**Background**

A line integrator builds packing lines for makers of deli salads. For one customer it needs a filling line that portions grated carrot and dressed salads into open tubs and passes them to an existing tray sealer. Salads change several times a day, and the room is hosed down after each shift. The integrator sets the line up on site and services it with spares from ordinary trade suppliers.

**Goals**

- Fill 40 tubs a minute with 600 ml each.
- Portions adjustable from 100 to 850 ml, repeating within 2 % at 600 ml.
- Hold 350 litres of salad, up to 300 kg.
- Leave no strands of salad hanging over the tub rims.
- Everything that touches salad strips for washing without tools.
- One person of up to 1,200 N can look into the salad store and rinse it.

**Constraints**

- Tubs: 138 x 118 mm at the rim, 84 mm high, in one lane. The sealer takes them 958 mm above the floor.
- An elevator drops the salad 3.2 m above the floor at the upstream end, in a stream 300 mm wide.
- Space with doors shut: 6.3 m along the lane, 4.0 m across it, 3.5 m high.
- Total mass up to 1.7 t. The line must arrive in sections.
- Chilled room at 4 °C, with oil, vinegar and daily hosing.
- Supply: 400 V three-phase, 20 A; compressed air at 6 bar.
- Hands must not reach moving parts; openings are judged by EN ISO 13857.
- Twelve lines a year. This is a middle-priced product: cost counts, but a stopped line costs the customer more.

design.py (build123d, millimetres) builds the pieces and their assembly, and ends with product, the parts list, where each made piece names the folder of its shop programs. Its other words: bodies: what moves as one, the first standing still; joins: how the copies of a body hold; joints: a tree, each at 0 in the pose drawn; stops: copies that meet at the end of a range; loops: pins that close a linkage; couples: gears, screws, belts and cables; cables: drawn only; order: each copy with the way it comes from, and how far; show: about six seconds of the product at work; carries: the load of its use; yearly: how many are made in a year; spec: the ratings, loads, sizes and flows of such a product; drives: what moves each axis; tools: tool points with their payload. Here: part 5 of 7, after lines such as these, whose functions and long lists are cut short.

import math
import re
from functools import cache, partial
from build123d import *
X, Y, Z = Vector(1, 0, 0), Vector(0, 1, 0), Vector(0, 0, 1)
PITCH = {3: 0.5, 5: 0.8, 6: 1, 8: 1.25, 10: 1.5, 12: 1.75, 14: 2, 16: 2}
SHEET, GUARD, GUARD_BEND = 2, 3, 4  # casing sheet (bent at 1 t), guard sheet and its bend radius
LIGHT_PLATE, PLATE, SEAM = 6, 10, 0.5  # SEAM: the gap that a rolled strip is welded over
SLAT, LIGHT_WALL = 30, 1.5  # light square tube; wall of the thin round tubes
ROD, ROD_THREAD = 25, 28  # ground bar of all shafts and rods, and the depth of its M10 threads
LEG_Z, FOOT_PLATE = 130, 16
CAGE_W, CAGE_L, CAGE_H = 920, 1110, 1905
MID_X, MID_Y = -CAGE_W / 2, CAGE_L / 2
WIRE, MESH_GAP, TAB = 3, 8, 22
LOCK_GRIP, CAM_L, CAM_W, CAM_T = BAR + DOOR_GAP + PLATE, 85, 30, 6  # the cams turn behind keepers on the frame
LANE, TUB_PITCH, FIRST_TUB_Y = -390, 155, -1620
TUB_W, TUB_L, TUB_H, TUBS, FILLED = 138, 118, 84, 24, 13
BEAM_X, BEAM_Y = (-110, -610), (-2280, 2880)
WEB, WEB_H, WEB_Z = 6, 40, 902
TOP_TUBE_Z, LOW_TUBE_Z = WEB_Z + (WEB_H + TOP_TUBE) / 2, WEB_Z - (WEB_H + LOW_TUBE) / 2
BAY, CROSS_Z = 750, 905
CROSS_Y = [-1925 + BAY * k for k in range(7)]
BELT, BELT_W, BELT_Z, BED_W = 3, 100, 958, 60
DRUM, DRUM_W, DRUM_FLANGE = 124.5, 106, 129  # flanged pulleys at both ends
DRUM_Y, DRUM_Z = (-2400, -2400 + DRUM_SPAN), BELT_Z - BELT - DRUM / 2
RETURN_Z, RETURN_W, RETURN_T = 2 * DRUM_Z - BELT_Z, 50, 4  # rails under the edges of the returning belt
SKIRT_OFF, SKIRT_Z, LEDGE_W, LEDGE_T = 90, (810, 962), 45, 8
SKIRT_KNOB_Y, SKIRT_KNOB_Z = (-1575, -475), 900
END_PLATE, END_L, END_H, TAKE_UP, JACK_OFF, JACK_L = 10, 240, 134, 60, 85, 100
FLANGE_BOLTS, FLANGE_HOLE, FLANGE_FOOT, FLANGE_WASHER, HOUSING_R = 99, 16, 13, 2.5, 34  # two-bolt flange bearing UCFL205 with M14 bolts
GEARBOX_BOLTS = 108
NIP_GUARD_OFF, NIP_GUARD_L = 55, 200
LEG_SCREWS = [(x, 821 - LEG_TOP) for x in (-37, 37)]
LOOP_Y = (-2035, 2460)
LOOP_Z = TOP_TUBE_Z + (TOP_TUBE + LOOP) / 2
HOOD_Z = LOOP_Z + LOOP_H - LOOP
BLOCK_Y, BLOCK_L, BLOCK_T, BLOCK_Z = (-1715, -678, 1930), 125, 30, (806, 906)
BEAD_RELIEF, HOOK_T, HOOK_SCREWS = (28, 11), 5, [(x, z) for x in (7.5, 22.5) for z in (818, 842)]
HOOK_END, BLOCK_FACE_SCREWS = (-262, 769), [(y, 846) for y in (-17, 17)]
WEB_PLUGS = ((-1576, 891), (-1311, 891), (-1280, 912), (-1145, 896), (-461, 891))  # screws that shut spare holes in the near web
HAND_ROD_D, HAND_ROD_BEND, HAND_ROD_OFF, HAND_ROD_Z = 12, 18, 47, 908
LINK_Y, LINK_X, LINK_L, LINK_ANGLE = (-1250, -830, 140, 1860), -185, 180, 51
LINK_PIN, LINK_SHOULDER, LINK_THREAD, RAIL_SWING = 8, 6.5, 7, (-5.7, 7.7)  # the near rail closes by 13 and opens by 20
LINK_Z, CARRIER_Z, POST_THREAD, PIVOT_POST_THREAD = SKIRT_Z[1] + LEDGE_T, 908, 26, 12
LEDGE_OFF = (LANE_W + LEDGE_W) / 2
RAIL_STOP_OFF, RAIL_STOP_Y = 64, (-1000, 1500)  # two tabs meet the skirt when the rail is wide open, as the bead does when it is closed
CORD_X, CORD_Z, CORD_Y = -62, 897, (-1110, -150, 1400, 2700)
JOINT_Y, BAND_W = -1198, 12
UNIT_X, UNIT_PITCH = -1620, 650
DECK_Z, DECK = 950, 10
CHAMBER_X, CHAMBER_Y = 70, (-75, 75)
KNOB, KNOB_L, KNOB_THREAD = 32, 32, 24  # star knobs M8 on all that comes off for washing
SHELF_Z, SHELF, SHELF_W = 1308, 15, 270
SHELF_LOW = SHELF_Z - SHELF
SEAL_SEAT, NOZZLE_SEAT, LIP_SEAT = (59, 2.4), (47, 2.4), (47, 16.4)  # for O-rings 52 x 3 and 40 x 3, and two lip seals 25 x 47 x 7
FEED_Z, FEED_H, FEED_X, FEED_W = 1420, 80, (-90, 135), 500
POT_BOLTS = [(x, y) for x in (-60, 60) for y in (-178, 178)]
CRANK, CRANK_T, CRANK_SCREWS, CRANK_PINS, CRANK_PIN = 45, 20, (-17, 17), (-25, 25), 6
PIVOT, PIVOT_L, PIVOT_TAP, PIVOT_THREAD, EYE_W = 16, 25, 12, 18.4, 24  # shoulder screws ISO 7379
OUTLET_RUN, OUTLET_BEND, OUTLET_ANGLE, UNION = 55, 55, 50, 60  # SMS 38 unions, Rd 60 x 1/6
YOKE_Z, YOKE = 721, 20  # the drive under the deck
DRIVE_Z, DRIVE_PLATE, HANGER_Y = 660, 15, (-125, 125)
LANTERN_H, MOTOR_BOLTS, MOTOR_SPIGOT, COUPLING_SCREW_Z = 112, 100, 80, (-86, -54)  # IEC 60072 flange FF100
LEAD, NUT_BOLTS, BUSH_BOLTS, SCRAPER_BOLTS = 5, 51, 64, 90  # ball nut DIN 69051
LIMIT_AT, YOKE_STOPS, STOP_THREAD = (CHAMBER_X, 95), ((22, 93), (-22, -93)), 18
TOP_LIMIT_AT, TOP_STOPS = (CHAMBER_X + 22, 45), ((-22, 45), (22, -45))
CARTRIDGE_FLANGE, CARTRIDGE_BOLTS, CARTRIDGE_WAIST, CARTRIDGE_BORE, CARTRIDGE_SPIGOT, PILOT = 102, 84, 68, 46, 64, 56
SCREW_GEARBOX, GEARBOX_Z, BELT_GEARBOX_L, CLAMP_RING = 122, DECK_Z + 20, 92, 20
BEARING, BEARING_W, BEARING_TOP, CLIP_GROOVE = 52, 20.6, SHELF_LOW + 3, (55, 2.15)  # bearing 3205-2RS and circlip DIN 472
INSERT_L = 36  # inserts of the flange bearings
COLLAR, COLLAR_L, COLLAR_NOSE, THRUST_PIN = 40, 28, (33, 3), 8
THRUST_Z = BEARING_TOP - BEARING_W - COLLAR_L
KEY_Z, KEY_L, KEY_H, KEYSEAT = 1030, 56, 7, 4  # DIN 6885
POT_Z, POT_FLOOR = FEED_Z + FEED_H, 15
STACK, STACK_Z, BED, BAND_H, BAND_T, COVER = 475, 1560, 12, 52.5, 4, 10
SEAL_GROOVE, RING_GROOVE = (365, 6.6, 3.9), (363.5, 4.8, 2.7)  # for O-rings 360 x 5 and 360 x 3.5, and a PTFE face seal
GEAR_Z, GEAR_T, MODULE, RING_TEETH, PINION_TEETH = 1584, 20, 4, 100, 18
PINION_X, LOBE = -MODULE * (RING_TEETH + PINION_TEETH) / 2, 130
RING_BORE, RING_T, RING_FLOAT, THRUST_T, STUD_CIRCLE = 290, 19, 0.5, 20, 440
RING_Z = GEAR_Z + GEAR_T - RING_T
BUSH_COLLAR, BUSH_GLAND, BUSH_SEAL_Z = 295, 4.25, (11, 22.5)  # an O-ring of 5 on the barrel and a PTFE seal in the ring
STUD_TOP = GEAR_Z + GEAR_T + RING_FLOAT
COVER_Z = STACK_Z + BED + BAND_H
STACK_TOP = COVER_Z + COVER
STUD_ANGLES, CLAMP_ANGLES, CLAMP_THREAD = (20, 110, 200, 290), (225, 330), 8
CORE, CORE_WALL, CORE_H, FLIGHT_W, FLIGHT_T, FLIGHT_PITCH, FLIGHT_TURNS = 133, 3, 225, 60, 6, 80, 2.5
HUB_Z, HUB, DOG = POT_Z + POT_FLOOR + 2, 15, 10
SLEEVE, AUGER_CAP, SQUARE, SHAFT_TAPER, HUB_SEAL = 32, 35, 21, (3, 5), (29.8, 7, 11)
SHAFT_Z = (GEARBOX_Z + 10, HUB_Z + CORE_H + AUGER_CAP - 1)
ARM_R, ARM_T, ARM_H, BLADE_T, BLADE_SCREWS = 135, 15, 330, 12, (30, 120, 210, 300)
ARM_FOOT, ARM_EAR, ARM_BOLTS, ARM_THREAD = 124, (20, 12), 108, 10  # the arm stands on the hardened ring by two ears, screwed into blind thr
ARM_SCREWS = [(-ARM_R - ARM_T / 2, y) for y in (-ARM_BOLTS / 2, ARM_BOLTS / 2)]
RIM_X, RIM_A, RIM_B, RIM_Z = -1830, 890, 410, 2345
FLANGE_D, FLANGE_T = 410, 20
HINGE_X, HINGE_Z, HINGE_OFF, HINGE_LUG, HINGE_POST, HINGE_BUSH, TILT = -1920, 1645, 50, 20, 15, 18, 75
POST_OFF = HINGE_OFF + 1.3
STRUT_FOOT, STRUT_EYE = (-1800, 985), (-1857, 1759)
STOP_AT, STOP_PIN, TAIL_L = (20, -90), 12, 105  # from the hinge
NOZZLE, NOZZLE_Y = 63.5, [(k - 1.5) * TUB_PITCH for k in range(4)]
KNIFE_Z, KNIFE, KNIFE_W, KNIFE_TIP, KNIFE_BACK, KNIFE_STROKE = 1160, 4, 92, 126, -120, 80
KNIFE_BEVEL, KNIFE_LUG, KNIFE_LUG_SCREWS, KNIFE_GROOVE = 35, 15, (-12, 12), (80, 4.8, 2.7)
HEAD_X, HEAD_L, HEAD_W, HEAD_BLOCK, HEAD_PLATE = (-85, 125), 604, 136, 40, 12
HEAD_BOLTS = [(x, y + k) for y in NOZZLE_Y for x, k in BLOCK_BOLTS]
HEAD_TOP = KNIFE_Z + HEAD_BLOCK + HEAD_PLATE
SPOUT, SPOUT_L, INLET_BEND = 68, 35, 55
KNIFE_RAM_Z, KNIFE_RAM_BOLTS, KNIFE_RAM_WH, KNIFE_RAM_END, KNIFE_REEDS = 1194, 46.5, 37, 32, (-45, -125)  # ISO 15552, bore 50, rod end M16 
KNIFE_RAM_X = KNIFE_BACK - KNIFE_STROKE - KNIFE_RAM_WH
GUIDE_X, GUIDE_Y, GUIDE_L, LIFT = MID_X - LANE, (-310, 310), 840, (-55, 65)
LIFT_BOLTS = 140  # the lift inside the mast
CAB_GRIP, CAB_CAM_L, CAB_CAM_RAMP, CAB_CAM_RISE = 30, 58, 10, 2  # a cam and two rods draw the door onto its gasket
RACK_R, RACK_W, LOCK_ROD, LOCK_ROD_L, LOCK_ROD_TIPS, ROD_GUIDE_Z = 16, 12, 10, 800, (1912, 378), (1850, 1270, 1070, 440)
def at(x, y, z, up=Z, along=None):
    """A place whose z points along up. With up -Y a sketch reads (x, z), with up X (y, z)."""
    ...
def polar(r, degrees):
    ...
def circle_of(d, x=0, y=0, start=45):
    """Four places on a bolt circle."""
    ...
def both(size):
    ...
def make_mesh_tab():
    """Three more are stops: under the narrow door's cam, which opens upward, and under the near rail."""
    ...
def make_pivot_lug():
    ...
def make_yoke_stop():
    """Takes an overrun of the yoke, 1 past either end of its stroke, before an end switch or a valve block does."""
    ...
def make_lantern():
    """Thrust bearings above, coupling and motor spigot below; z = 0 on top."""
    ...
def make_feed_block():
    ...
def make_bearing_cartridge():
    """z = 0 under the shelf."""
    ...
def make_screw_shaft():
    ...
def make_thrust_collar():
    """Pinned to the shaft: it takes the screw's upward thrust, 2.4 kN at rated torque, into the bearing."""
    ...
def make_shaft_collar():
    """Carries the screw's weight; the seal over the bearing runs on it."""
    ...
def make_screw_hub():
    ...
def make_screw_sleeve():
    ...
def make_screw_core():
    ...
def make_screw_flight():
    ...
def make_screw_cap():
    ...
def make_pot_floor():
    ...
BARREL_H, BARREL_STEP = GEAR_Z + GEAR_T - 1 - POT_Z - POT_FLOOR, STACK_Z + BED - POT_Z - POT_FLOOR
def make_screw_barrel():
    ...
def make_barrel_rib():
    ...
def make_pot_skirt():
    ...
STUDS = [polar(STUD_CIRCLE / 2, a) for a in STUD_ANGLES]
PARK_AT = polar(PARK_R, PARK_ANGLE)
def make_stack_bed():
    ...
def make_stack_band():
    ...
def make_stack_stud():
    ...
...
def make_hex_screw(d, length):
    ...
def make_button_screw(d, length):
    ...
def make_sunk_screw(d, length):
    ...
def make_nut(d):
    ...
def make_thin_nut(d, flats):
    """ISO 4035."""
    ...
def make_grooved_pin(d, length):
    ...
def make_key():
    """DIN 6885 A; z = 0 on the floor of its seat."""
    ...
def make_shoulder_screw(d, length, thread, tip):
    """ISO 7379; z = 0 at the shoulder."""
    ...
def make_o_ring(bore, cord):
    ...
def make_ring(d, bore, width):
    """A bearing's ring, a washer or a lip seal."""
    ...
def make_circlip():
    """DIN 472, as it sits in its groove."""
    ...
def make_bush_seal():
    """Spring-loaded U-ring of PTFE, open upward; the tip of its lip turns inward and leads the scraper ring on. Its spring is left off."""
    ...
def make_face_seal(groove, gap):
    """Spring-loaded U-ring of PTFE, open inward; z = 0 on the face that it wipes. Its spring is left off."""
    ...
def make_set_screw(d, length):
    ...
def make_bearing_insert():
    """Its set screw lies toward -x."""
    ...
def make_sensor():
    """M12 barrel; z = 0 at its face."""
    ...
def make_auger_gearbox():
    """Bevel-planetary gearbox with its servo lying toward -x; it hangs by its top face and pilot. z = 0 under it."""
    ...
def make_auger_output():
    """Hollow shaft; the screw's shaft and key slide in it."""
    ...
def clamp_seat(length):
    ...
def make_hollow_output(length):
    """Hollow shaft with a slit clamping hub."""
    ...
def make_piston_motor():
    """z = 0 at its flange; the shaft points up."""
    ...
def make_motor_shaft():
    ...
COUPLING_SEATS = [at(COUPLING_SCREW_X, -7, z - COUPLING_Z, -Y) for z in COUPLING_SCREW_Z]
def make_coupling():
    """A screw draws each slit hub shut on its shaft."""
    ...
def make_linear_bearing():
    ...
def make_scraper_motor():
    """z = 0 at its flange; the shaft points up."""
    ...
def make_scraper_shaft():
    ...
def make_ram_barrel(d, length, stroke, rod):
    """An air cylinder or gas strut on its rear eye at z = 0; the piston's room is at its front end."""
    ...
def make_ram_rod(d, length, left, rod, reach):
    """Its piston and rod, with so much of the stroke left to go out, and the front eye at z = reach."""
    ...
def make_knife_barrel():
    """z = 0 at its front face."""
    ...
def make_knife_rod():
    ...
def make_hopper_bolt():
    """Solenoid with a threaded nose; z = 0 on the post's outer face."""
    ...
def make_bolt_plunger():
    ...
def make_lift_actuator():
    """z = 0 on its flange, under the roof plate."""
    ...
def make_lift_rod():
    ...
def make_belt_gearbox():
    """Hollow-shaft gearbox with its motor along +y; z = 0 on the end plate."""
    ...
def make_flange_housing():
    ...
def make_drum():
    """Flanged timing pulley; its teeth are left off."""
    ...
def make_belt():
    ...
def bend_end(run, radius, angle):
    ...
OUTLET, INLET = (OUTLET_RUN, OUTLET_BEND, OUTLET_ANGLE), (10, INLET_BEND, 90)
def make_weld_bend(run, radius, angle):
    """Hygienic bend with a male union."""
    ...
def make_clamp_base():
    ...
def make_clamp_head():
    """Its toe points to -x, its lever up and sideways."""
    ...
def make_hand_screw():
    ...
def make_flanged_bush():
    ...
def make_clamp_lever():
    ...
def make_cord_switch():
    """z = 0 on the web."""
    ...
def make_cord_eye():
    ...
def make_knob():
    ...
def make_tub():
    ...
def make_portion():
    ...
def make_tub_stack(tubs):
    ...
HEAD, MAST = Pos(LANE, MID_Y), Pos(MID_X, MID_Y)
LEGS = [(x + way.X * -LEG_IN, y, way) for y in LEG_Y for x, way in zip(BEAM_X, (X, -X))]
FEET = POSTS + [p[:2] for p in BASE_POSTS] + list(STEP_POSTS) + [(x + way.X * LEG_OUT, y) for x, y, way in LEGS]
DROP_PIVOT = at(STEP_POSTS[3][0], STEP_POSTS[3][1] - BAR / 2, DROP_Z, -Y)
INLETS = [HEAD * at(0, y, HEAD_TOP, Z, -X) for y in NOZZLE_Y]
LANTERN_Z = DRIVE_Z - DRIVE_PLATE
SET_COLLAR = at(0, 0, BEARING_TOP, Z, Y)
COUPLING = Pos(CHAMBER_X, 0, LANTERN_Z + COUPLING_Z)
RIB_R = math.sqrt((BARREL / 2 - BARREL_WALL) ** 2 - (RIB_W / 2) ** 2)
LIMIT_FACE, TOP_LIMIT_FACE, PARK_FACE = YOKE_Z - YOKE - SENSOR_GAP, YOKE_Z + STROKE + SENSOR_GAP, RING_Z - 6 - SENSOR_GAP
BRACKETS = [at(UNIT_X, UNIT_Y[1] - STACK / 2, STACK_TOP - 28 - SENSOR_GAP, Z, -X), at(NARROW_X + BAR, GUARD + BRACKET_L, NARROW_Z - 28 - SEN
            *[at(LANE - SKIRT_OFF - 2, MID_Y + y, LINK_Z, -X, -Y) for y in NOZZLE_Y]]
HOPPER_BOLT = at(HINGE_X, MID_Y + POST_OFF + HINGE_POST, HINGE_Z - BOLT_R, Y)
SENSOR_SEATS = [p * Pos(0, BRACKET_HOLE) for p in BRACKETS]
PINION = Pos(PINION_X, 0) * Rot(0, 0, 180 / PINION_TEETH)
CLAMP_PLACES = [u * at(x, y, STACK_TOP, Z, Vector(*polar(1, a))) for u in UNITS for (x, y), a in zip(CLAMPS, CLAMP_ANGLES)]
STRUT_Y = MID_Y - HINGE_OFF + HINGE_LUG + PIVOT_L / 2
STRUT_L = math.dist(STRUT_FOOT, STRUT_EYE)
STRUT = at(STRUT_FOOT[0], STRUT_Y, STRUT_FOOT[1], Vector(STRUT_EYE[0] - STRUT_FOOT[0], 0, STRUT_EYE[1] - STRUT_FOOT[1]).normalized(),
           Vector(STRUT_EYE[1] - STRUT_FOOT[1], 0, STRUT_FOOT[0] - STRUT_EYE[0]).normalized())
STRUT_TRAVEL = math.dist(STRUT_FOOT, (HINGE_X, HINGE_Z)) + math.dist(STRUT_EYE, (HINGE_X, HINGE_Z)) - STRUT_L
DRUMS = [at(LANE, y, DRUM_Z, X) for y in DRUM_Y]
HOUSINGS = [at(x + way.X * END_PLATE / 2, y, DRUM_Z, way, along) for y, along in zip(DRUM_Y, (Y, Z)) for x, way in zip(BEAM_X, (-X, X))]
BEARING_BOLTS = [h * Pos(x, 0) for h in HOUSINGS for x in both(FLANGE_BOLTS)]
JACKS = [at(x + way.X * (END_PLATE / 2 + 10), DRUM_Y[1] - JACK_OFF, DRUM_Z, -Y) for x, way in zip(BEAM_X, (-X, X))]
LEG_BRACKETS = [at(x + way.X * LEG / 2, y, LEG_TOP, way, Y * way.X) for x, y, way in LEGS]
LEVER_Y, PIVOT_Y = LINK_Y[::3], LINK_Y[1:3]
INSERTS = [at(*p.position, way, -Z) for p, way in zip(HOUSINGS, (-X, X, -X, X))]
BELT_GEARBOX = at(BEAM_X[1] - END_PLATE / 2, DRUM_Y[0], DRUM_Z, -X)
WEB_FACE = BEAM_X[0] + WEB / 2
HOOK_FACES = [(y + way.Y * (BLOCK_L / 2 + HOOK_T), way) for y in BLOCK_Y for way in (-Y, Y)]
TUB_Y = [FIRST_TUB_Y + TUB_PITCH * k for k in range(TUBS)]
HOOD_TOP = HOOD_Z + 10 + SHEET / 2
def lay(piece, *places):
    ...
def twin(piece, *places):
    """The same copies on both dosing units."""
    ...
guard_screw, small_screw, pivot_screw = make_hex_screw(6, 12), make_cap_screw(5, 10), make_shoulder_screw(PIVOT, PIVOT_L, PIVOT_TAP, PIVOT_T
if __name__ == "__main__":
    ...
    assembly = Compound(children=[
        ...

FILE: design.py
        *twin(make_yoke_stop(), *[Pos(CHAMBER_X + x, y, z) for stops, z in ((YOKE_STOPS, DRIVE_Z), (TOP_STOPS, YOKE_Z)) for x, y in stops]),  # Yoke stop
        *twin(make_cap_screw(8, 30), *[at(CHAMBER_X + x, y, z, -Z) for stops, z in ((YOKE_STOPS, LANTERN_Z), (TOP_STOPS, YOKE_Z - YOKE)) for x, y in stops]),  # Stop screw
        *twin(make_lantern(), Pos(CHAMBER_X, 0, LANTERN_Z)),  # Lantern
        *twin(make_cap_screw(6, 25), *[Pos(x, y, DRIVE_Z) for x, y in circle_of(MOTOR_BOLTS, CHAMBER_X)]),  # Lantern screw
        *twin(make_ring(47, 33.2, 14), *[Pos(CHAMBER_X, 0, LANTERN_Z - z) for z in (14, 28)]),  # Thrust outer ring
        *twin(make_ring(33, 20, 14), *[Pos(CHAMBER_X, 0, LANTERN_Z - z) for z in (14, 28)]),  # Thrust inner ring
        *twin(make_ring(32, 20, 10), Pos(CHAMBER_X, 0, LANTERN_Z - 38)),  # Spindle nut
        *twin(make_coupling(), COUPLING),  # Coupling
        *twin(make_cap_screw(6, 20), *[COUPLING * seat for seat in COUPLING_SEATS]),  # Coupling screw
        *twin(make_piston_motor(), Pos(CHAMBER_X, 0, LANTERN_Z - LANTERN_H)),  # Piston motor
        *twin(make_motor_shaft(), Pos(CHAMBER_X, 0, LANTERN_Z - LANTERN_H)),  # Piston motor shaft
        *twin(make_cap_screw(6, 20), *[at(x, y, LANTERN_Z - LANTERN_H - 10, -Z) for x, y in circle_of(MOTOR_BOLTS, CHAMBER_X)]),  # Motor screw
        *twin(make_sensor(), Pos(*LIMIT_AT, LIMIT_FACE), Pos(*PARK_AT, PARK_FACE), at(*TOP_LIMIT_AT, TOP_LIMIT_FACE, -Z)),  # Proximity switch
        *twin(make_thin_nut(12, 18), Pos(*LIMIT_AT, DRIVE_Z), at(*PARK_AT, STACK_Z, -Z), at(*TOP_LIMIT_AT, DECK_Z - DECK, -Z)),  # Switch nut

        *twin(make_auger_gearbox(), Pos(0, 0, GEARBOX_Z)),  # Screw gearmotor
        *twin(make_auger_output(), Pos(0, 0, GEARBOX_Z)),  # Screw gearmotor output
        *twin(make_cap_screw(8, 25), *[Pos(x, y, GEARBOX_Z + SCREW_GEARBOX + PLATE) for x, y in circle_of(CARTRIDGE_BOLTS)]),  # Gearmotor screw
        *twin(make_screw_shaft(), Pos(0, 0, SHAFT_Z[0])),  # Screw shaft
        *twin(make_key(), at(KEYSEAT - ROD / 2, 0, KEY_Z + KEY_L / 2, -X, Z)),  # Shaft key
        *twin(make_bearing_cartridge(), Pos(0, 0, SHELF_LOW)),  # Bearing cartridge
        *twin(make_cap_screw(8, 20), *[at(x, y, SHELF_LOW - PLATE, -Z) for x, y in circle_of(CARTRIDGE_BOLTS)]),  # Cartridge screw
        *twin(make_ring(BEARING, 36.2, BEARING_W), Pos(0, 0, BEARING_TOP - BEARING_W)),  # Screw bearing
        *twin(make_ring(36, ROD, BEARING_W), Pos(0, 0, BEARING_TOP - BEARING_W)),  # Screw bearing ring
        *twin(make_circlip(), Pos(0, 0, BEARING_TOP)),  # Circlip
        *twin(make_ring(BEARING, COLLAR, 7), Pos(0, 0, SHELF_Z - 7)),  # Bearing seal
        *twin(make_thrust_collar(), at(0, 0, BEARING_TOP - BEARING_W, -Z)),  # Thrust collar
        *twin(make_grooved_pin(THRUST_PIN, COLLAR), at(-COLLAR / 2, 0, THRUST_Z + COLLAR_L / 2, X)),  # Thrust pin
        *twin(make_shaft_collar(), SET_COLLAR),  # Shaft collar
        *twin(make_set_screw(6, 6), SET_COLLAR * at(-ROD / 2 - 6, 0, COLLAR_L - 7, -X)),  # Collar screw
        *twin(make_feed_block(), Pos(0, 0, FEED_Z)),  # Feed block
        *twin(make_ring(47, ROD, 7), *[Pos(0, 0, POT_Z - LIP_SEAT[1] + z) for z in (7, 0)]),  # Lip seal
        *twin(make_pot_floor(), Pos(0, 0, POT_Z)),  # Pot floor
        *twin(make_cap_screw(8, 90), *[at(x, y, FEED_Z - 2, -Z) for x, y in POT_BOLTS]),  # Pot bolt
        *twin(make_ring(24, 8.4, 2), *[at(x, y, FEED_Z, -Z) for x, y in POT_BOLTS]),  # Pot washer
        *twin(make_screw_barrel(), Pos(0, 0, POT_Z + POT_FLOOR)),  # Screw barrel
        *twin(make_barrel_rib(), *[Rot(0, 0, 90 * k) * at(RIB_R, 0, POT_Z + POT_FLOOR + BARREL_H / 2, -X) for k in range(4)]),  # Barrel rib
        *twin(make_pot_skirt(), Pos(0, 0, POT_Z + POT_FLOOR)),  # Pot skirt
        *twin(make_screw_hub(), Pos(0, 0, HUB_Z)),  # Screw hub
        *twin(make_o_ring(24, 3), Pos(0, 0, HUB_Z + sum(HUB_SEAL[1:]) / 2)),  # Hub seal
        *twin(make_screw_sleeve(), Pos(0, 0, HUB_Z + HUB)),  # Screw sleeve
        *twin(make_screw_core(), Pos(0, 0, HUB_Z)),  # Screw core
        *twin(make_screw_flight(), Pos(0, 0, HUB_Z + 5)),  # Screw flight
        *twin(make_screw_cap(), Pos(0, 0, HUB_Z + CORE_H)),  # Screw cap
        *twin(make_hand_screw(), Pos(0, 0, HUB_Z + CORE_H + AUGER_CAP)),  # Hand screw

        *twin(make_stack_bed(), Pos(0, 0, STACK_Z)),  # Stack bed
        *twin(make_stack_band(), Pos(0, 0, STACK_Z + BED)),  # Stack band
        *twin(make_stack_stud(), *[Pos(x, y, STACK_Z + BED) for x, y in STUDS]),  # Stack stud
        *twin(make_cap_screw(8, 25), *[at(x, y, STACK_Z, -Z) for x, y in STUDS]),  # Stud screw
        *twin(make_stack_cover(), Pos(0, 0, COVER_Z)),  # Stack cover
        *twin(make_sunk_screw(8, 45), *[Pos(x, y, STACK_TOP) for x, y in STUDS]),  # Cover screw
        *twin(make_o_ring(360, 5), Pos(0, 0, STACK_TOP - 1.4)),  # Hopper seal
        *twin(make_ring_bush(), Pos(0, 0, STACK_Z + BED)),  # Ring bush
        *twin(make_o_ring(271.5, 5), Pos(0, 0, STACK_Z + BED + BUSH_SEAL_Z[0])),  # Barrel seal
        *twin(make_bush_seal(), Pos(0, 0, STACK_Z + BED + BUSH_SEAL_Z[1])),  # Bush seal
        *twin(make_ring_washer(), Pos(0, 0, STACK_Z + BED)),  # Ring washer
        *twin(make_scraper_ring(), Pos(0, 0, RING_Z)),  # Scraper ring
        *twin(make_thrust_ring(), Pos(0, 0, STUD_TOP)),  # Thrust ring
        *twin(make_face_seal(RING_GROOVE, RING_FLOAT), Pos(0, 0, RING_Z + RING_T)),  # Face seal
        *twin(make_o_ring(360, 3.5), Pos(0, 0, COVER_Z - RING_GROOVE[2] + 1.75)),  # Ring seal
        *twin(make_cap_screw(6, 10), at(*PARK_AT, RING_Z, -Z)),  # Park flag
        *twin(make_scraper_arm(), at(-ARM_R - ARM_T, 0, GEAR_Z + GEAR_T, X)),  # Scraper arm
        *twin(make_hex_screw(8, 20), *[at(x, y, GEAR_Z + GEAR_T + ARM_EAR[1]) for x, y in ARM_SCREWS]),  # Joint screw
        *twin(make_scraper_blade(), at(-ARM_R - ARM_T - BLADE_T, 0, GEAR_Z + GEAR_T, X)),  # Scraper blade
        *twin(make_button_screw(5, 25), *[at(-ARM_R, 0, GEAR_Z + GEAR_T + z, X) for z in BLADE_SCREWS]),  # Blade screw
        *twin(make_scraper_motor(), Pos(PINION_X, 0, STACK_Z)),  # Scraper motor
        *twin(make_scraper_shaft(), PINION * Pos(0, 0, STACK_Z)),  # Scraper motor shaft
        *twin(make_cap_screw(6, 25), *[Pos(x, y, STACK_Z + BED) for x, y in circle_of(SCRAPER_BOLTS, PINION_X)]),  # Scraper motor screw
        *twin(make_scraper_pinion(), PINION * Pos(0, 0, GEAR_Z)),  # Scraper pinion
        *twin(make_ring(32, 8.4, 3), Pos(PINION_X, 0, GEAR_Z + GEAR_T)),  # Pinion washer
        *twin(make_cap_screw(8, 20), Pos(PINION_X, 0, GEAR_Z + GEAR_T + 3)),  # Pinion screw
        *lay(make_clamp_base(), *CLAMP_PLACES),  # Clamp base
        *lay(make_clamp_head(), *[p * Pos(0, 0, FLANGE_T) for p in CLAMP_PLACES]),  # Clamp head

        Pos(0, MID_Y) * make_hopper_near_front(),  # Hopper near front-1
        Pos(0, MID_Y) * make_hopper_near_back(),  # Hopper near back-1
        Pos(0, MID_Y) * make_hopper_far_front(),  # Hopper far front-1
        Pos(0, MID_Y) * make_hopper_far_back(),  # Hopper far back-1
        Pos(RIM_X, MID_Y, RIM_Z - 6) * make_hopper_rim(),  # Hopper rim-1
        Pos(UNIT_X, MID_Y, STACK_TOP) * make_hopper_flange(),  # Hopper flange-1
        at(HINGE_X, MID_Y + HINGE_LUG - HINGE_OFF, HINGE_Z, -Y) * make_strut_lug(),  # Strut lug-1
        at(HINGE_X, MID_Y + HINGE_OFF, HINGE_Z, -Y) * make_hopper_lug(),  # Hopper lug-1
        *lay(make_hinge_post(), *[at(HINGE_X, MID_Y + y, HINGE_Z, -Y) for y in (-POST_OFF, POST_OFF + HINGE_POST)]),  # Hinge post
        HOPPER_BOLT * make_hopper_bolt(),  # Hopper bolt-1
        HOPPER_BOLT * make_bolt_plunger(),  # Hopper bolt plunger-1
        *lay(make_grooved_pin(STOP_PIN, 30), *[at(HINGE_X + STOP_AT[0], MID_Y - way.Y * (POST_OFF + HINGE_POST), HINGE_Z + STOP_AT[1], way) for way in (Y, -Y)]),  # Stop pin
        *lay(make_flanged_bush(), *[at(HINGE_X, MID_Y - way.Y * POST_OFF, HINGE_Z, way) for way in (Y, -Y)]),  # Hinge bush
        *lay(make_shoulder_screw(16, 20, 12, 18.4), *[at(HINGE_X, MID_Y + way.Y * HINGE_OFF, HINGE_Z, way) for way in (-Y, Y)]),  # Hinge screw
        at(STRUT_FOOT[0], STRUT_Y - PIVOT_L / 2, STRUT_FOOT[1], -Y) * make_pivot_lug(),  # Pivot lug-3
        DROP_PIVOT * make_pivot_lug(),  # Pivot lug-4
        *lay(pivot_screw, *[at(x, STRUT_Y - PIVOT_L / 2, z, Y) for x, z in (STRUT_FOOT, STRUT_EYE)], DROP_PIVOT * Pos(0, 0, CRANK_T)),  # Pivot screw
        STRUT * make_ram_barrel(28, 430, 60, 14),  # Gas strut-1
        STRUT * make_ram_rod(28, 430, STRUT_TRAVEL + 10, 14, STRUT_L),  # Gas strut rod-1

        MAST * Pos(0, 0, CAGE_H) * make_lift_actuator(),  # Lift actuator-1
        MAST * Pos(0, 0, CAGE_H) * make_lift_rod(),  # Lift rod-1
        *lay(make_cap_screw(8, 20), *[MAST * at(0, y, CAGE_H - 12, -Z) for y in both(LIFT_BOLTS)]),  # Lift screw
        *lay(make_linear_bearing(), *[MAST * at(0, y, CAGE_H, -Z) for y in GUIDE_Y]),  # Linear bearing
        *lay(make_cap_screw(6, 16), *[MAST * at(x, y, CAGE_H - 8, -Z) for y in GUIDE_Y for x in both(BUSH_BOLTS)]),  # Bush screw
        *lay(make_guide_rod(), *[MAST * Pos(0, y, HEAD_TOP) for y in GUIDE_Y]),  # Guide rod
        HEAD * Pos(0, 0, KNIFE_Z + HEAD_BLOCK) * make_head_plate(),  # Head plate-1
        *lay(make_sunk_screw(10, 30), *[MAST * at(0, y, KNIFE_Z + HEAD_BLOCK, -Z) for y in (0, *GUIDE_Y)]),  # Rod screw
        *lay(make_weld_bend(*INLET), *INLETS),  # Inlet bend
        *lay(make_nozzle_block(), *[HEAD * Pos(0, y, KNIFE_Z) for y in NOZZLE_Y]),  # Nozzle block
        *lay(make_face_seal(KNIFE_GROOVE, 0.2), *[HEAD * Pos(0, y, KNIFE_Z + 0.1 + KNIFE) for y in NOZZLE_Y]),  # Knife seal
        *lay(make_o_ring(40, 3), *[HEAD * Pos(0, y, KNIFE_Z + HEAD_BLOCK - 0.9) for y in NOZZLE_Y]),  # Nozzle seal
        HEAD * Pos(0, 0, KNIFE_Z - 10) * make_knife_bed(),  # Knife bed-1
        *lay(make_spout(), *[HEAD * Pos(0, y, KNIFE_Z - 10 - SPOUT_L) for y in NOZZLE_Y]),  # Spout
        *lay(make_cap_screw(8, 60), *[HEAD * Pos(x, y, HEAD_TOP) for x, y in HEAD_BOLTS]),  # Head bolt
        HEAD * Pos(0, 0, KNIFE_Z + 0.1) * make_knife(),  # Knife-1
        HEAD * at(KNIFE_BACK, 0, KNIFE_RAM_Z, X) * make_knife_lug(),  # Knife lug-1
        *lay(make_sunk_screw(5, 16), *[HEAD * at(KNIFE_BACK + KNIFE_LUG / 2, y, KNIFE_Z + 0.1, -Z) for y in KNIFE_LUG_SCREWS]),  # Knife lug screw
        HEAD * at(KNIFE_RAM_X, 0, KNIFE_RAM_Z, X) * make_knife_ram_plate(),  # Knife ram plate-1
        HEAD * at(KNIFE_RAM_X, 0, KNIFE_RAM_Z, X) * make_knife_barrel(),  # Knife ram-1
        HEAD * at(KNIFE_RAM_X, 0, KNIFE_RAM_Z, X) * make_knife_rod(),  # Knife ram rod-1
        *lay(make_cap_screw(8, 25), *[HEAD * at(KNIFE_RAM_X + 10, y, KNIFE_RAM_Z + z, X) for y, z in KNIFE_RAM_SCREWS]),  # Knife ram screw

        *lay(make_beam_tube(), *[at(x, BEAM_Y[0] + SHEET, TOP_TUBE_Z, Y) for x in BEAM_X]),  # Beam tube
        *lay(make_beam_cap(), *[at(x, y, TOP_TUBE_Z, way) for x in BEAM_X for y, way in zip(BEAM_Y, (Y, -Y))]),  # Beam cap
        *lay(make_beam_bead(), *[at(x, BEAM_Y[0] + SHEET, LOW_TUBE_Z, Y) for x in BEAM_X]),  # Beam bead
        *lay(make_bead_cap(), *[at(x, y, LOW_TUBE_Z, way) for x in BEAM_X for y, way in zip(BEAM_Y, (Y, -Y))]),  # Bead cap
        at(BEAM_X[0], BEAM_Y[0], WEB_Z, Y) * make_near_web(),  # Near web-1
        at(BEAM_X[1], BEAM_Y[0], WEB_Z, Y) * make_far_web(),  # Far web-1
        *lay(make_cross_bar(), *[at(BEAM_X[1] + WEB / 2, y, CROSS_Z, X) for y in CROSS_Y]),  # Cross bar
        at(LANE, BEAM_Y[0], CROSS_Z + SLAT, Y) * make_slider_bed(),  # Slider bed-1
        *lay(make_bed_cap(), *[at(LANE, y, CROSS_Z + SLAT, way) for y, way in zip(BEAM_Y, (-Y, Y))]),  # Bed cap
        *lay(make_nip_guard(), *[at(LANE + x - way.X * GUARD / 2, y, DRUM_Z, way, Y * way.X) for y, way in zip(DRUM_Y, (X, -X)) for x in both(2 * NIP_GUARD_OFF + GUARD)]),  # Nip guard
        *lay(make_skirt(), *[at(x, y, 0, X) for x in (LANE + SKIRT_OFF - GUARD, LANE - SKIRT_OFF) for y in CROSS_Y]),  # Skirt
        *lay(make_knob(), *[at(LANE + SKIRT_OFF, y, SKIRT_KNOB_Z, X) for y in SKIRT_KNOB_Y]),  # Hood knob
        *lay(make_nut(6), *[at(LANE + SKIRT_OFF - GUARD, y, SKIRT_KNOB_Z, -X) for y in SKIRT_KNOB_Y]),  # Knob nut
        *lay(make_return_rail(), *[at(LANE + way * (SKIRT_OFF - GUARD - RETURN_W / 2), LEDGE_Y, RETURN_Z - RETURN_T / 2, Y) for way in (1, -1)]),  # Return rail
        at(LANE + LEDGE_OFF, LEDGE_Y, LINK_Z - LEDGE_T / 2, Y) * make_near_ledge(),  # Near ledge-1
        *lay(make_mesh_tab(), *[at(LANE + RAIL_STOP_OFF, y, SKIRT_Z[1] - TAB / 2, X) for y in RAIL_STOP_Y]),  # Mesh tab
        at(LANE - LEDGE_OFF, LEDGE_Y, LINK_Z - LEDGE_T / 2, Y) * make_far_ledge(),  # Far ledge-1
        at(LANE + LEDGE_OFF + LEDGE_W / 2 + 5, LEDGE_Y, LINK_Z - 6, Y) * make_guide_bead(),  # Guide bead-1
        *lay(make_drive_end_plate(), *[at(x - END_PLATE / 2, DRUM_Y[0], DRUM_Z, X) for x in BEAM_X]),  # Drive end plate
        *lay(make_idle_end_plate(), *[at(x - END_PLATE / 2, DRUM_Y[1], DRUM_Z, X) for x in BEAM_X]),  # Idle end plate
        *lay(make_flange_housing(), *HOUSINGS),  # Flange bearing
        *lay(make_bearing_insert(), *INSERTS),  # Flange bearing insert
        *lay(make_set_screw(6, 6), *[p * at(-ROD / 2 - 6, 0, INSERT_L - 5, -X) for p in INSERTS]),  # Collar screw
        *lay(make_ring(28, 15, FLANGE_WASHER), *[p * Pos(0, 0, FLANGE_FOOT) for p in BEARING_BOLTS], *[p * at(0, 0, -END_PLATE, -Z) for p in BEARING_BOLTS[4:]]),  # Bearing washer
        *lay(make_hex_screw(14, 25), *[p * Pos(0, 0, FLANGE_FOOT + FLANGE_WASHER) for p in BEARING_BOLTS[:4]]),  # Bearing screw
        *lay(make_hex_screw(14, 45), *[p * Pos(0, 0, FLANGE_FOOT + FLANGE_WASHER) for p in BEARING_BOLTS[4:]]),  # Take-up bolt
        *lay(make_nut(14), *[p * at(0, 0, -END_PLATE - FLANGE_WASHER, -Z) for p in BEARING_BOLTS[4:]]),  # Take-up nut
        *lay(make_jack_lug(), *JACKS),  # Jack lug
        *lay(make_hex_screw(8, JACK_L), *[p * Pos(0, 0, JACK_L + HOUSING_R - JACK_OFF) for p in JACKS]),  # Jack screw
        *lay(make_nut(8), *[p * Pos(0, 0, PLATE) for p in JACKS]),  # Jack nut
        *lay(make_drum(), *DRUMS),  # Drum
        DRUMS[0] * make_drive_shaft(),  # Drive shaft-1

        DRUMS[1] * make_idle_shaft(),  # Idle shaft-1
        *lay(make_grooved_pin(DOG, 45), *[d * at(-22.5, 0, DRUM_W / 2 + 13, X) for d in DRUMS]),  # Drum pin
        Pos(LANE, sum(DRUM_Y) / 2, DRUM_Z) * make_belt(),  # Belt-1
        BELT_GEARBOX * make_belt_gearbox(),  # Belt gearmotor-1
        BELT_GEARBOX * make_hollow_output(BELT_GEARBOX_L),  # Belt gearmotor output-1
        BELT_GEARBOX * clamp_seat(BELT_GEARBOX_L) * make_cap_screw(8, 25),  # Hub screw-1
        *lay(make_cap_screw(8, 25), *[BELT_GEARBOX * at(0, y, -END_PLATE, -Z) for y in both(GEARBOX_BOLTS)]),  # Gearmotor screw
        *lay(make_conveyor_leg(), *[at(x, y, 0, Z, way) for x, y, way in LEGS]),  # Conveyor leg
        *lay(make_leg_nut(), *[Pos(x, y, LEG_Z - FOOT_PLATE) for x, y in FEET[12:]]),  # Leg nut
        *lay(make_leg_bracket(), *LEG_BRACKETS),  # Leg bracket
        *lay(guard_screw, *[p * Pos(x, z, GUARD) for p in LEG_BRACKETS for x, z in LEG_SCREWS]),  # Trunk screw
        *lay(make_nut(6), *[p * at(x, z, 0, -Z) for p in LEG_BRACKETS for x, z in LEG_SCREWS]),  # Trunk nut
        *lay(make_hood_loop(), *[at(x, y, LOOP_Z, way, Y * way.X) for way in (X, -X) for y in LOOP_Y for x in BEAM_X]),  # Hood loop
        *lay(make_lane_hood(), *[Pos(sum(BEAM_X) / 2, y, HOOD_Z) for y in LOOP_Y]),  # Lane hood
        *lay(make_blue_block(), *[Pos(WEB_FACE, y, WEB_Z) for y in BLOCK_Y]),  # Blue block
        *lay(make_cap_screw(6, 20), *[at(WEB_FACE - WEB, y, z, -X) for y, z in (*BLOCK_SCREWS, (JOINT_Y, WEB_Z - 7))]),  # Web screw
        *lay(make_hook(), *[at(WEB_FACE, y + k, 0, -Y) for y in BLOCK_Y for k in (-BLOCK_L / 2, BLOCK_L / 2 + 5)]),  # Hook
        *lay(make_button_screw(6, 20), *[at(WEB_FACE + x, y, z, way) for y, way in HOOK_FACES for x, z in HOOK_SCREWS]),  # Hook screw
        *lay(make_hook_strap(), *[at(HOOK_END[0], y + k, HOOK_END[1], -Y) for y in BLOCK_Y for k in (HOOK_T - BLOCK_L / 2, BLOCK_L / 2)]),  # Hook strap
        *lay(make_button_screw(6, 20), *[at(HOOK_END[0], y, HOOK_END[1], way) for y, way in HOOK_FACES]),  # Hook screw
        *lay(make_button_screw(6, 20), *[at(WEB_FACE + BLOCK_T, y + k, z, X) for y in BLOCK_Y for k, z in BLOCK_FACE_SCREWS]),  # Hook screw
        *lay(make_cap_screw(6, 20), *[at(WEB_FACE, y, z, X) for y, z in WEB_PLUGS]),  # Web screw
        at(BEAM_X[0], JOINT_Y + 6, TOP_TUBE_Z, -Y) * make_joint_band(),  # Joint band-1
        *lay(make_link_carrier(), *[Pos(0, y, CARRIER_Z) for y in LINK_Y]),  # Link carrier
        *lay(make_link_post(), *[Pos(LINK_X, y, CARRIER_Z + LIGHT_PLATE) for y in LEVER_Y]),  # Link post
        *lay(make_pivot_post(), *[Pos(LINK_X, y, CARRIER_Z + LIGHT_PLATE) for y in PIVOT_Y]),  # Pivot post
        *lay(make_rail_link(), *[at(LINK_X, y, LINK_Z, Z, Vector(*polar(1, 180 + LINK_ANGLE))) for y in LINK_Y]),  # Rail link
        *lay(make_clamp_lever(), *[Pos(LINK_X, y, LINK_Z + LIGHT_PLATE) for y in LEVER_Y]),  # Clamp lever
        *lay(make_shoulder_screw(LINK_PIN, LINK_SHOULDER, 6, LINK_THREAD), *[Pos(x, y, LINK_Z) for x, y in (*LINK_ENDS, *[(LINK_X, y) for y in PIVOT_Y])]),  # Link screw
        *lay(make_bead_cap(), *[at(WEB_FACE, y, HAND_ROD_Z, X) for _, y in HAND_ROD[::3]]),  # Bead cap
        Pos(WEB_FACE, 0, HAND_ROD_Z) * make_hand_rod(),  # Hand rod-1
        at(WEB_FACE, CORD_Y[0], CORD_Z, X) * make_cord_switch(),  # Cord switch-1
        *lay(make_cord_eye(), *[at(WEB_FACE, y, CORD_Z, X) for y in CORD_Y[1:]]),  # Cord eye
        *lay(make_sensor_bracket(), *BRACKETS),  # Sensor bracket
        *lay(make_sensor(), *[p * Pos(0, 0, 28) for p in SENSOR_SEATS[:2]]),  # Guard sensor
        *lay(make_sensor(), *[p * at(0, 0, -14, -Z) for p in SENSOR_SEATS[2:]]),  # Photocell
        *lay(make_thin_nut(12, 18), *[p * side for p in SENSOR_SEATS for side in (Pos(0, 0, GUARD), at(0, 0, 0, -Z))]),  # Sensor nut
        *lay(make_tub(), *[Pos(LANE, y, BELT_Z) for y in TUB_Y]),  # Tub
        *lay(make_portion(), *[Pos(LANE, y, BELT_Z) for y in TUB_Y[:FILLED]]),  # Portion
        *lay(make_tub_stack(14), *[Pos(-215, LOOP_Y[1] + k, HOOD_TOP) for k in (-280, -90, 100, 290)]),  # Tub stack
        Pos(-370, LOOP_Y[1] + 200, HOOD_TOP) * make_tub_stack(25),  # Tall tub stack-1
    ])


# ---------------------------------------------------------------- lists of copies
def named(text, unit=0):
    """The copies in a list such as "Belt, Tub 1-3 7". "Piston x2" has two copies on each dosing unit."""
    copies = []
    for entry in " ".join(text.split()).split(", "):
        name, each, numbers = re.fullmatch(r"(\D+?)(?: x(\d+))?((?: [\d-]+)*)", entry).groups()
        each = int(each or 1)
        spans = [[int(k) for k in span.split("-")] for span in numbers.split()] or [[1, each]]
        copies += [f"{name}-{k + unit * each}" for span in spans for k in range(span[0], span[-1] + 1)]
    return copies


def joined(kind, *pairs, unit=0):
    """Each "these + those" joins its copies in turn; the shorter list is spread over the longer."""
    joins = []
    for pair in pairs:
        these, those = (named(text, unit) for text in pair.split(" + "))
        count = max(len(these), len(those))
        joins += [[these[k * len(these) // count], those[k * len(those) // count], kind] for k in range(count)]
    return joins


def put(text, *moves, unit=0, **how):
    """A step of the assembly; the moves lead from the place outward."""
    copies = [text] if text.startswith("@") else named(text, unit)
    if len(moves) == 1:
        how |= {"from": list(moves[0].normalized()), "travel": moves[0].length}
    elif moves:
        how["path"] = [list(move) for move in moves]
    return {"put": copies, **how}


def group(name, steps, *moves):
    return [{"group": name, "steps": steps}, put("@" + name, *moves)]


def made(material, names, finish="stainless steel"):
    return {name: {"folder": name.lower().replace(" ", "_"), "material": material, "finish": finish} for name in " ".join(names.split()).split(", ")}


def bought(what, grams, material="stainless steel 304", finish="stainless steel", threads=(), **more):
    return {"bought": what, "grams": grams, "material": material, "finish": finish, **({"threads": list(threads)} if threads else {}), **more}


def thread(male, d, start, end, pitch=None, where=(0, 0)):
    return {"male": male, "d": d, "pitch": pitch or PITCH[d], "from": [*where, start], "to": [*where, end]}


def cross_thread(d, place, start, end, male=False, pitch=None):
    """A thread along the z of a place."""
    return {"male": male, "d": d, "pitch": pitch or PITCH[d], "from": point(place, 0, 0, start), "to": point(place, 0, 0, end)}


def button(what, colour, grams=60):
    return bought(what, grams, "PA6-GF30", colour + " plastic", [thread(True, 22, 0, -20, 1)])


def rubber(size, material="rubber FKM"):  # it stands the oil of dressings
    return {"bought": "ORING " + size, "material": material, "finish": "blue rubber"}


def point(place, *offset):
    return list((place * Pos(*offset or (0, 0, 0))).position)


def way_of(place, axis=Z):
    return (place * Pos(axis)).position - place.position


# ---------------------------------------------------------------- pieces
# Screws in whatever turns, strokes or shakes are set with food-grade threadlocker, which the joins leave out
SCREWS = {  # a part that is used again elsewhere keeps the name of its first use
    "ISO4017 M6x12": "Window screw, Shutter screw, Trunk screw", "ISO4017 M6x20": "Plate screw, Panel screw, Earth stud",
    "ISO4017 M8x20": "Joint screw", "ISO4017 M8x100": "Jack screw", "ISO4017 M10x16": "Eye plug", "ISO4017 M14x25": "Bearing screw", "ISO4017 M14x45": "Take-up bolt",
    "ISO4762 M3x6": "Board screw", "ISO4762 M5x10": "Box screw, Rail screw", "ISO4762 M5x12": "Gear screw", "ISO4762 M6x10": "Park flag",
    "ISO4762 M6x16": "Bush screw", "ISO4762 M6x20": "Motor screw, Coupling screw, Web screw", "ISO4762 M6x25": "Tie screw, Ball nut screw, Lantern screw, Scraper motor screw",
    "ISO4762 M6x40": "Switch screw", "ISO4762 M8x20": "Backplate screw, Pinion screw, Lift screw, Cartridge screw",
    "ISO4762 M8x25": "Gearmotor screw, Stud screw, Knife ram screw, Hub screw", "ISO4762 M8x30": "Block screw, Stop screw", "ISO4762 M8x35": "Crank screw",
    "ISO4762 M8x60": "Head bolt", "ISO4762 M8x90": "Pot bolt", "ISO4762 M10x30": "Hanger screw", "ISO4762 M10x40": "Yoke screw",
    "ISO4026 M6x6": "Collar screw", "ROD M10x45": "Piston stud",
    "ISO7380 M5x12": "Pane screw", "ISO7380 M5x25": "Blade screw", "ISO7380 M6x12": "Cam screw", "ISO7380 M6x20": "Hook screw",
    "ISO10642 M5x16": "Knife lug screw", "ISO10642 M8x45": "Cover screw", "ISO10642 M10x30": "Rod screw",
    "ISO4032 M5": "Pane nut", "ISO4032 M6": "Knob nut, Earth nut, Trunk nut", "ISO4032 M8": "Jack nut",
    "ISO4032 M10": "Eye nut", "ISO4032 M14": "Take-up nut", "ISO4035 M12x1": "Switch nut, Sensor nut", "ISO4035 M16": "Foot nut", "ISO7089 M14": "Bearing washer",
}
PINS = {"Crank pin": (6, 24, 5), "Thrust pin": (8, 40, 16), "Drum pin": (10, 45, 28), "Stop pin": (12, 30, 27)}  # d, length, grams
DOOR_LOCK, CABINET_LOCK = "stainless weld-in quarter-turn lock, grip 52", "quarter-turn cabinet lock with lever, IP66"
ROD_LOCK = "stainless rack set for a three-point cabinet lock, pinion and two rods"
SCREW_DRIVE = "servo motor 400 V 2 kW with absolute encoder and bevel-planetary gearbox 20:1, flange with pilot 56, keyed hollow shaft 25"
PISTON_DRIVE = "servo motor 400 V 1.5 kW 4.8 N m 3000 rpm with 24 V brake and absolute encoder"
SCRAPER_DRIVE = "planetary gear motor 400 V 0.55 kW, 67 rpm, 66 N m"
BELT_DRIVE = "hollow-shaft gear motor 400 V 0.37 kW with encoder, 30:1"
LIFT_DRIVE = "electric rod cylinder 1.5 kN, stroke 120, with servo 400 V 0.75 kW, brake and encoder"
VALVE_RAM, KNIFE_RAM = "stainless air cylinder 80 x 64 with bushed eyes and reed switches, 6 bar", "air cylinder ISO 15552 50 x 80 with reed switches, 6 bar"
GAS_STRUT, BALL_SCREW = "stainless stay-put gas strut 1900 N with 400 N friction brake and damping, stroke 60, with bushed eyes", "stainless ball screw 25 x 5 with flanged nut"
HOPPER_LOCK = "solenoid locking bolt 10 x 14 with return spring and position switch, 24 V 12 W, IP69K"
THRUST_BEARING, SCREW_BEARING = "angular-contact bearing 7204, 20 x 47 x 14", "stainless sealed double-row angular-contact bearing 3205-2RS, 25 x 52 x 20.6, with food grease"
FLANGE_BEARING, SWING_CLAMP = "stainless flange bearing UCFL205", "stainless swing clamp with cam lever, 3 kN"
STEEL, CASE, ROUND_THREAD = "bearing steel 100Cr6", "aluminium 6061-T6", 4.23  # the unions' pitch, a sixth of an inch

PIECES = {
    **made("stainless steel 304", """Cage post, Post cap, Foot plate, Cross rail, Sill, Side rail, Door head rail, Door sill, Sill keeper, Sill plate, Top sheet, Window lug, Window frame, Lower plate,
        Upper plate, Shutter, Kick plate, Door stile, Side lock stile, Narrow lock stile, Side door rail, Side door bar, Narrow door rail, Narrow door bar,
        Mesh tab, Door lap, Door flag, Lock cam, Door keeper, Cable rail, Roof plate, Mast post, Mast column, Mast bar, Mast cap, Mast shelf, Mast stay,
        Tower rod, Tower shelf, Cabinet run, Cabinet riser, Cage riser, Cage run, Narrow rung, Wide rung, Trunk arm, Cabinet arm, Box arm, Box post, Bar cap,
        Box plate, Box tray, Box floor, Box shell, Box roof, Box lip, Box lid, Visor, Base post, Base long rail, Base end rail, Base tie, Cabinet bearer, Deck, Base side panel,
        Base end panel, Rinse bracket, Rinse pipe, Step post, Step foot plate, Step deck, Step rung, Step beam, Step skew beam, Step side rail, Step tie, Handrail, Chute rib, Chute post,
        Chute bearer, Cabinet shell, Cabinet roof, Cabinet floor, Cabinet door, Gasket stile, Gasket rail, Vent plate, Backplate stud, Stand column, Column cap,
        Stand stay, Back cheek, Shelf, Tie bar, Tie cap, Pivot lug, Valve crank, Plug washer, Yoke, Yoke stop, Hanger, Drive plate, Lantern, Bearing cartridge, Thrust collar, Shaft collar,
        Hopper lug, Strut lug, Hinge post, Guide rod, Knife lug, Knife ram plate, Beam tube, Beam bead, Near web, Far web, Cross bar, Slider bed, Skirt, Near ledge,
        Far ledge, Guide bead, Drive end plate, Idle end plate, Jack lug, Drive shaft, Idle shaft, Conveyor leg, Leg nut, Leg bracket, Hood loop,
        Lane hood, Hook, Link carrier, Link post, Rail link, Hand rod, Sensor bracket, Beam cap, Bead cap, Bed cap, Nip guard, Handrail cap, Joint pad, Joint flange,
        Toe board, Drop bar, Bar catch, Cabinet cam, Rod keeper, Rod guide, Crank guard, Cylinder fork, Return rail, Hook strap, Pivot post"""),
    **made("stainless steel 316", """Chute, Front cheek, Valve plug, Dosing cylinder, Piston stem, Piston rod, Screw shaft, Screw sleeve, Pot floor, Screw barrel, Barrel rib, Pot skirt, Screw hub,
        Screw core, Screw flight, Screw cap, Stack bed, Stack band, Stack stud, Stack cover, Scraper arm, Hopper near front,
        Hopper near back, Hopper far front, Hopper far back, Hopper rim, Hopper flange, Head plate, Knife bed, Spout"""),
    **made("stainless steel 420", "Knife, Scraper pinion, Scraper ring"),
    **made("aluminium 5052-H32", "Backplate", "aluminium"),
    **made("foam", "Lid gasket", "black rubber"),
    **made("acetal (POM)", "Valve block, Feed block, Nozzle block, Piston, Plug spacer, Ring bush, Ring washer, Thrust ring, Scraper blade", "white plastic"),
    **made("acetal (POM)", "Blue block, Joint band", "#1d4a8c plastic"),
    **made("acrylic", "Pane", "clear"),
    **made("FR4", "Sensor board", "green plastic"),
    **{name: {"bought": size, "material": "stainless steel 304", "finish": "stainless steel"} for size, names in SCREWS.items() for name in names.split(", ")},
    **{name: {"bought": size, "material": "stainless steel 420", "finish": "stainless steel"} for name, size in (("Box nut", "CLINCH M5"), ("Shutter nut", "CLINCH M6"))},  # hardened, for stainless sheet
    **{name: bought(f"grooved pin ISO 8740 {d} x {length}", grams) for name, (d, length, grams) in PINS.items()},
    "Star knob": bought(f"stainless star knob {KNOB}, M8 x {KNOB_L}", 65, threads=[thread(True, 8, 0, -KNOB_L)]),
    "Plug seal": rubber("79x3.5"), "Port seal": rubber("52x3"), "Cylinder seal": rubber("87x3"), "Piston seal": rubber("76x3.5"), "Nozzle seal": rubber("40x3"),
    "Hub seal": rubber("24x3"), "Ring seal": rubber("360x3.5"), "Hopper seal": rubber("360x5", "silicone"),
    "Barrel seal": bought("O-ring 270 x 5", 30, "rubber FKM", "blue rubber"),  # drawn stretched by 1.5
    **{name: bought(f"spring-loaded PTFE {size}", grams, "PTFE", "white plastic", flexible=True) for name, size, grams in (
        ("Bush seal", "rotary seal 281.5 x 290 x 5.2", 22), ("Face seal", "face seal 360 x 368.3 x 3.7", 18), ("Knife seal", "face seal 76 x 84.8 x 3.4", 4))},

    "Foot": bought("stainless levelling foot M16 x 150 with floor anchor", 1000, threads=[thread(True, 16, 24, 175)]),
    "Rivet nut": bought("closed rivet nut M6 with small countersunk head", 5, threads=[thread(False, 6, -8, -20)]),
    "Window mesh": bought("stainless welded mesh 40 x 40 x 3, 704 x 529", 1150),
    "Side mesh": bought("stainless welded mesh 40 x 40 x 3, 456 x 514", 750),
    "Low mesh": bought("stainless welded mesh 40 x 40 x 3, 349 x 324", 380),
    "High mesh": bought("stainless welded mesh 40 x 40 x 3, 349 x 704", 800),
    "Hinge socket": bought("weld-on hinge 60 x 12, one half", 45), "Hinge pin": bought("hinge pin 8 x 59 with head and knurl", 25),
    "Door lock": bought(DOOR_LOCK, 100), "Door lock spindle": bought(DOOR_LOCK, 100, threads=[thread(False, 6, -LOCK_GRIP - CAM_T, 14 - LOCK_GRIP - CAM_T)]),
    "Cabinet lock": bought(CABINET_LOCK, 260, threads=[thread(True, 22, 0, -CAB_GRIP, 1)]),
    "Cabinet lock handle": bought(CABINET_LOCK, 230, threads=[thread(False, 6, -CAB_GRIP - CAM_T - RACK_W, 14 - CAB_GRIP - CAM_T - RACK_W)]),
    "Lock pinion": bought(ROD_LOCK, 70), "Lock rod": bought(ROD_LOCK, 630),
    "Door gasket": bought("self-adhesive foam door gasket 12 x 7", 70, "foam", "black rubber"),
    "Lid washer": bought("thick washer DIN 7349 5.3 x 15 x 2", 2.5), "Eye washer": bought("sealing washer 10.2 x 18 x 1.5", 0.3, "PA6", "white plastic"),
    "Toothed washer": bought("serrated washer DIN 6798 A 6.4", 0.3), "Small toothed washer": bought("serrated washer DIN 6798 A 5.3", 0.2),
    "Cable clamp": bought("self-adhesive cable clamp, bore 26", 6, "PA6", "black plastic"),
    "Door earth stud": bought("weld stud M6 x 16", 3.5, threads=[thread(True, 6, 0, 16)]),
    "Shaft key": bought("parallel key DIN 6885 A 8 x 7 x 56", 24),
    "Hood knob": bought("knob M6", 25, "PA6-GF30", "black plastic", [thread(True, 6, 0, -12)]),
    "Rinse union": bought("weld union SMS 51", 330, "stainless steel 316"),
    "Wash gun": bought("wash-down gun 1/2 inch, 12 bar", 900, "rubber EPDM", "#1656c8 rubber"),
    "Outlet bend": bought("hygienic weld bend 42.4, 50 degrees, with male union SMS 38", 350, "stainless steel 316", threads=[cross_thread(UNION, bend_end(*OUTLET), 0, 18, True, ROUND_THREAD)]),
    "Inlet bend": bought("hygienic weld bend 42.4, 90 degrees, with male union SMS 38", 330, "stainless steel 316", threads=[cross_thread(UNION, bend_end(*INLET), 0, 18, True, ROUND_THREAD)]),
    "Hose end": bought("crimped hose end with nut SMS 38", 750, "stainless steel 316", threads=[thread(False, UNION, 4, 18, ROUND_THREAD)]),
    "Pivot screw": bought("shoulder screw ISO 7379 16 x 25, M12", 90, threads=[thread(True, PIVOT_TAP, 0, -PIVOT_THREAD)]),
    "Hinge screw": bought("shoulder screw ISO 7379 16 x 20, M12", 82, threads=[thread(True, 12, 0, -18.4)]),
    "Link screw": bought("shoulder screw 8 x 6.5, M6 x 7", 10, threads=[thread(True, 6, 0, -LINK_THREAD)]),
    "Hinge bush": bought("flanged polymer bush 16 x 18 x 16", 2, "acetal (POM)", "white plastic"),
    "Hand screw": bought("stainless wing screw M10 x 25 with captive sealing washer 38", 170, "stainless steel 316", threads=[thread(True, 10, 0, -25)]),
    "Pinion washer": bought("shaft-end washer 8.4 x 32 x 3", 18),
    "Pot washer": bought("large washer ISO 7093 8.4 x 24 x 2", 6),
    "Grommet": bought("grommet 12 x 20 x 3", 3, "rubber EPDM", "black rubber"), "Deck grommet": bought("grommet 68 x 76 x 10", 16, "rubber EPDM", "black rubber"),
    "Clamp base": bought(SWING_CLAMP, 95, threads=[thread(True, 8, 0, -CLAMP_THREAD)]), "Clamp head": bought(SWING_CLAMP, 210),
    "Clamp lever": bought("stainless clamping lever M8 x 22", 160, threads=[thread(True, 8, 0, -22)]),
    "Gas strut": bought(GAS_STRUT, 900), "Gas strut rod": bought(GAS_STRUT, 600),
    "Hopper bolt": bought(HOPPER_LOCK, 450, threads=[thread(True, 16, 0, -HINGE_POST, 1.5)]), "Hopper bolt plunger": bought(HOPPER_LOCK, 70),

    "Screw gearmotor": bought(SCREW_DRIVE, 21000, threads=[thread(False, 8, SCREW_GEARBOX, SCREW_GEARBOX - 20, where=p) for p in circle_of(CARTRIDGE_BOLTS)]),
    "Screw gearmotor output": bought(SCREW_DRIVE, 900, STEEL),
    "Scraper motor": bought(SCRAPER_DRIVE, 13000, threads=[thread(False, 6, 0, -16, where=p) for p in circle_of(SCRAPER_BOLTS)]),
    "Scraper motor shaft": bought(SCRAPER_DRIVE, 600, threads=[thread(False, 8, GEAR_Z - STACK_Z + GEAR_T - 1, GEAR_Z - STACK_Z - 3)]),
    "Piston motor": bought(PISTON_DRIVE, 6500, CASE, "black paint"), "Piston motor shaft": bought(PISTON_DRIVE, 200, STEEL),
    "Belt gearmotor": bought(BELT_DRIVE, 11000, threads=[thread(False, 8, 0, 18, where=(0, y)) for y in both(GEARBOX_BOLTS)]),
    "Belt gearmotor output": bought(BELT_DRIVE, 1000, STEEL, threads=[cross_thread(8, clamp_seat(BELT_GEARBOX_L), -11, -30)]),
    "Lift actuator": bought(LIFT_DRIVE, 8000, CASE, "aluminium"),
    "Lift rod": bought(LIFT_DRIVE, 2200, threads=[thread(False, 10, HEAD_TOP - CAGE_H, HEAD_TOP - CAGE_H + 28)]),
    "Valve ram": bought(VALVE_RAM, 3000), "Valve ram rod": bought(VALVE_RAM, 1100),
    "Knife ram": bought(KNIFE_RAM, 1200, CASE, "aluminium", [thread(False, 8, 0, -18, where=p) for p in KNIFE_RAM_SCREWS]),
    "Knife ram rod": bought(KNIFE_RAM, 400, threads=[thread(True, 16, KNIFE_BACK - KNIFE_RAM_X, KNIFE_BACK - KNIFE_RAM_X + KNIFE_RAM_END, 1.5)]),
    "Ball spindle": bought(BALL_SCREW, 1200, "stainless steel 420", threads=[thread(True, 20, -26, -44, 1)]), "Ball nut": bought(BALL_SCREW, 500, "stainless steel 420"),
    "Spindle nut": bought("precision lock nut M20 x 1", 40, STEEL, "steel", [thread(False, 20, 0, 10, 1)]),
    "Coupling": bought("bellows coupling with clamping hubs, bores 16 and 19, 15 N m", 250, CASE, "aluminium", [cross_thread(6, seat, -8, -22) for seat in COUPLING_SEATS]),
    "Thrust outer ring": bought(THRUST_BEARING, 65, STEEL, "steel"), "Thrust inner ring": bought(THRUST_BEARING, 45, STEEL, "steel"),
    "Screw bearing": bought(SCREW_BEARING, 115, "stainless steel 420"), "Screw bearing ring": bought(SCREW_BEARING, 70, "stainless steel 420"),
    "Circlip": bought("stainless circlip DIN 472 52 x 2", 8, "stainless spring steel 301", flexible=True), "Bearing seal": bought("lip seal 40 x 52 x 7", 12, "rubber FKM", "black rubber"),
    "Lip seal": bought("lip seal 25 x 47 x 7", 15, "rubber FKM", "black rubber"),
    "Linear bearing": bought("flanged plain linear bearing 25 x 90 with polymer liner", 520),
    "Flange bearing": bought(FLANGE_BEARING, 450), "Flange bearing insert": bought(FLANGE_BEARING, 210, threads=[cross_thread(6, at(0, 0, INSERT_L - 5, -X), ROD / 2, 20)]),
    "Belt": bought("polyurethane timing belt 100 AT20 with aramid cords, 11160 long, 144 welded cleats 50 x 15 x 5", 11900, "TPU", "#9a9890 rubber"),
    "Drum": bought("flanged acetal timing pulley AT20, 20 teeth, for a belt of 100, bored 25 and pinned", 1750, "acetal (POM)", "white plastic"),

    "Selector": button("key selector 22 mm, 24 V", "black"), "Reset button": button("push button 22 mm, 24 V", "blue"),
    "Start button": button("double push button 22 mm, 24 V", "light grey"), "Fault button": button("lit push button 22 mm, 24 V", "red"),
    "Stop button": button("emergency stop 22 mm, two break contacts, 24 V", "red", 110), "Side button": button("push button 22 mm, 24 V", "white"),
    "Power lamp": button("pilot lamp 22 mm, 24 V", "white"), "Cabinet button": button("push button 22 mm, 24 V", "yellow"),
    "Isolator": button("lockable isolator, three poles, 400 V 32 A", "#e0a020", 300),
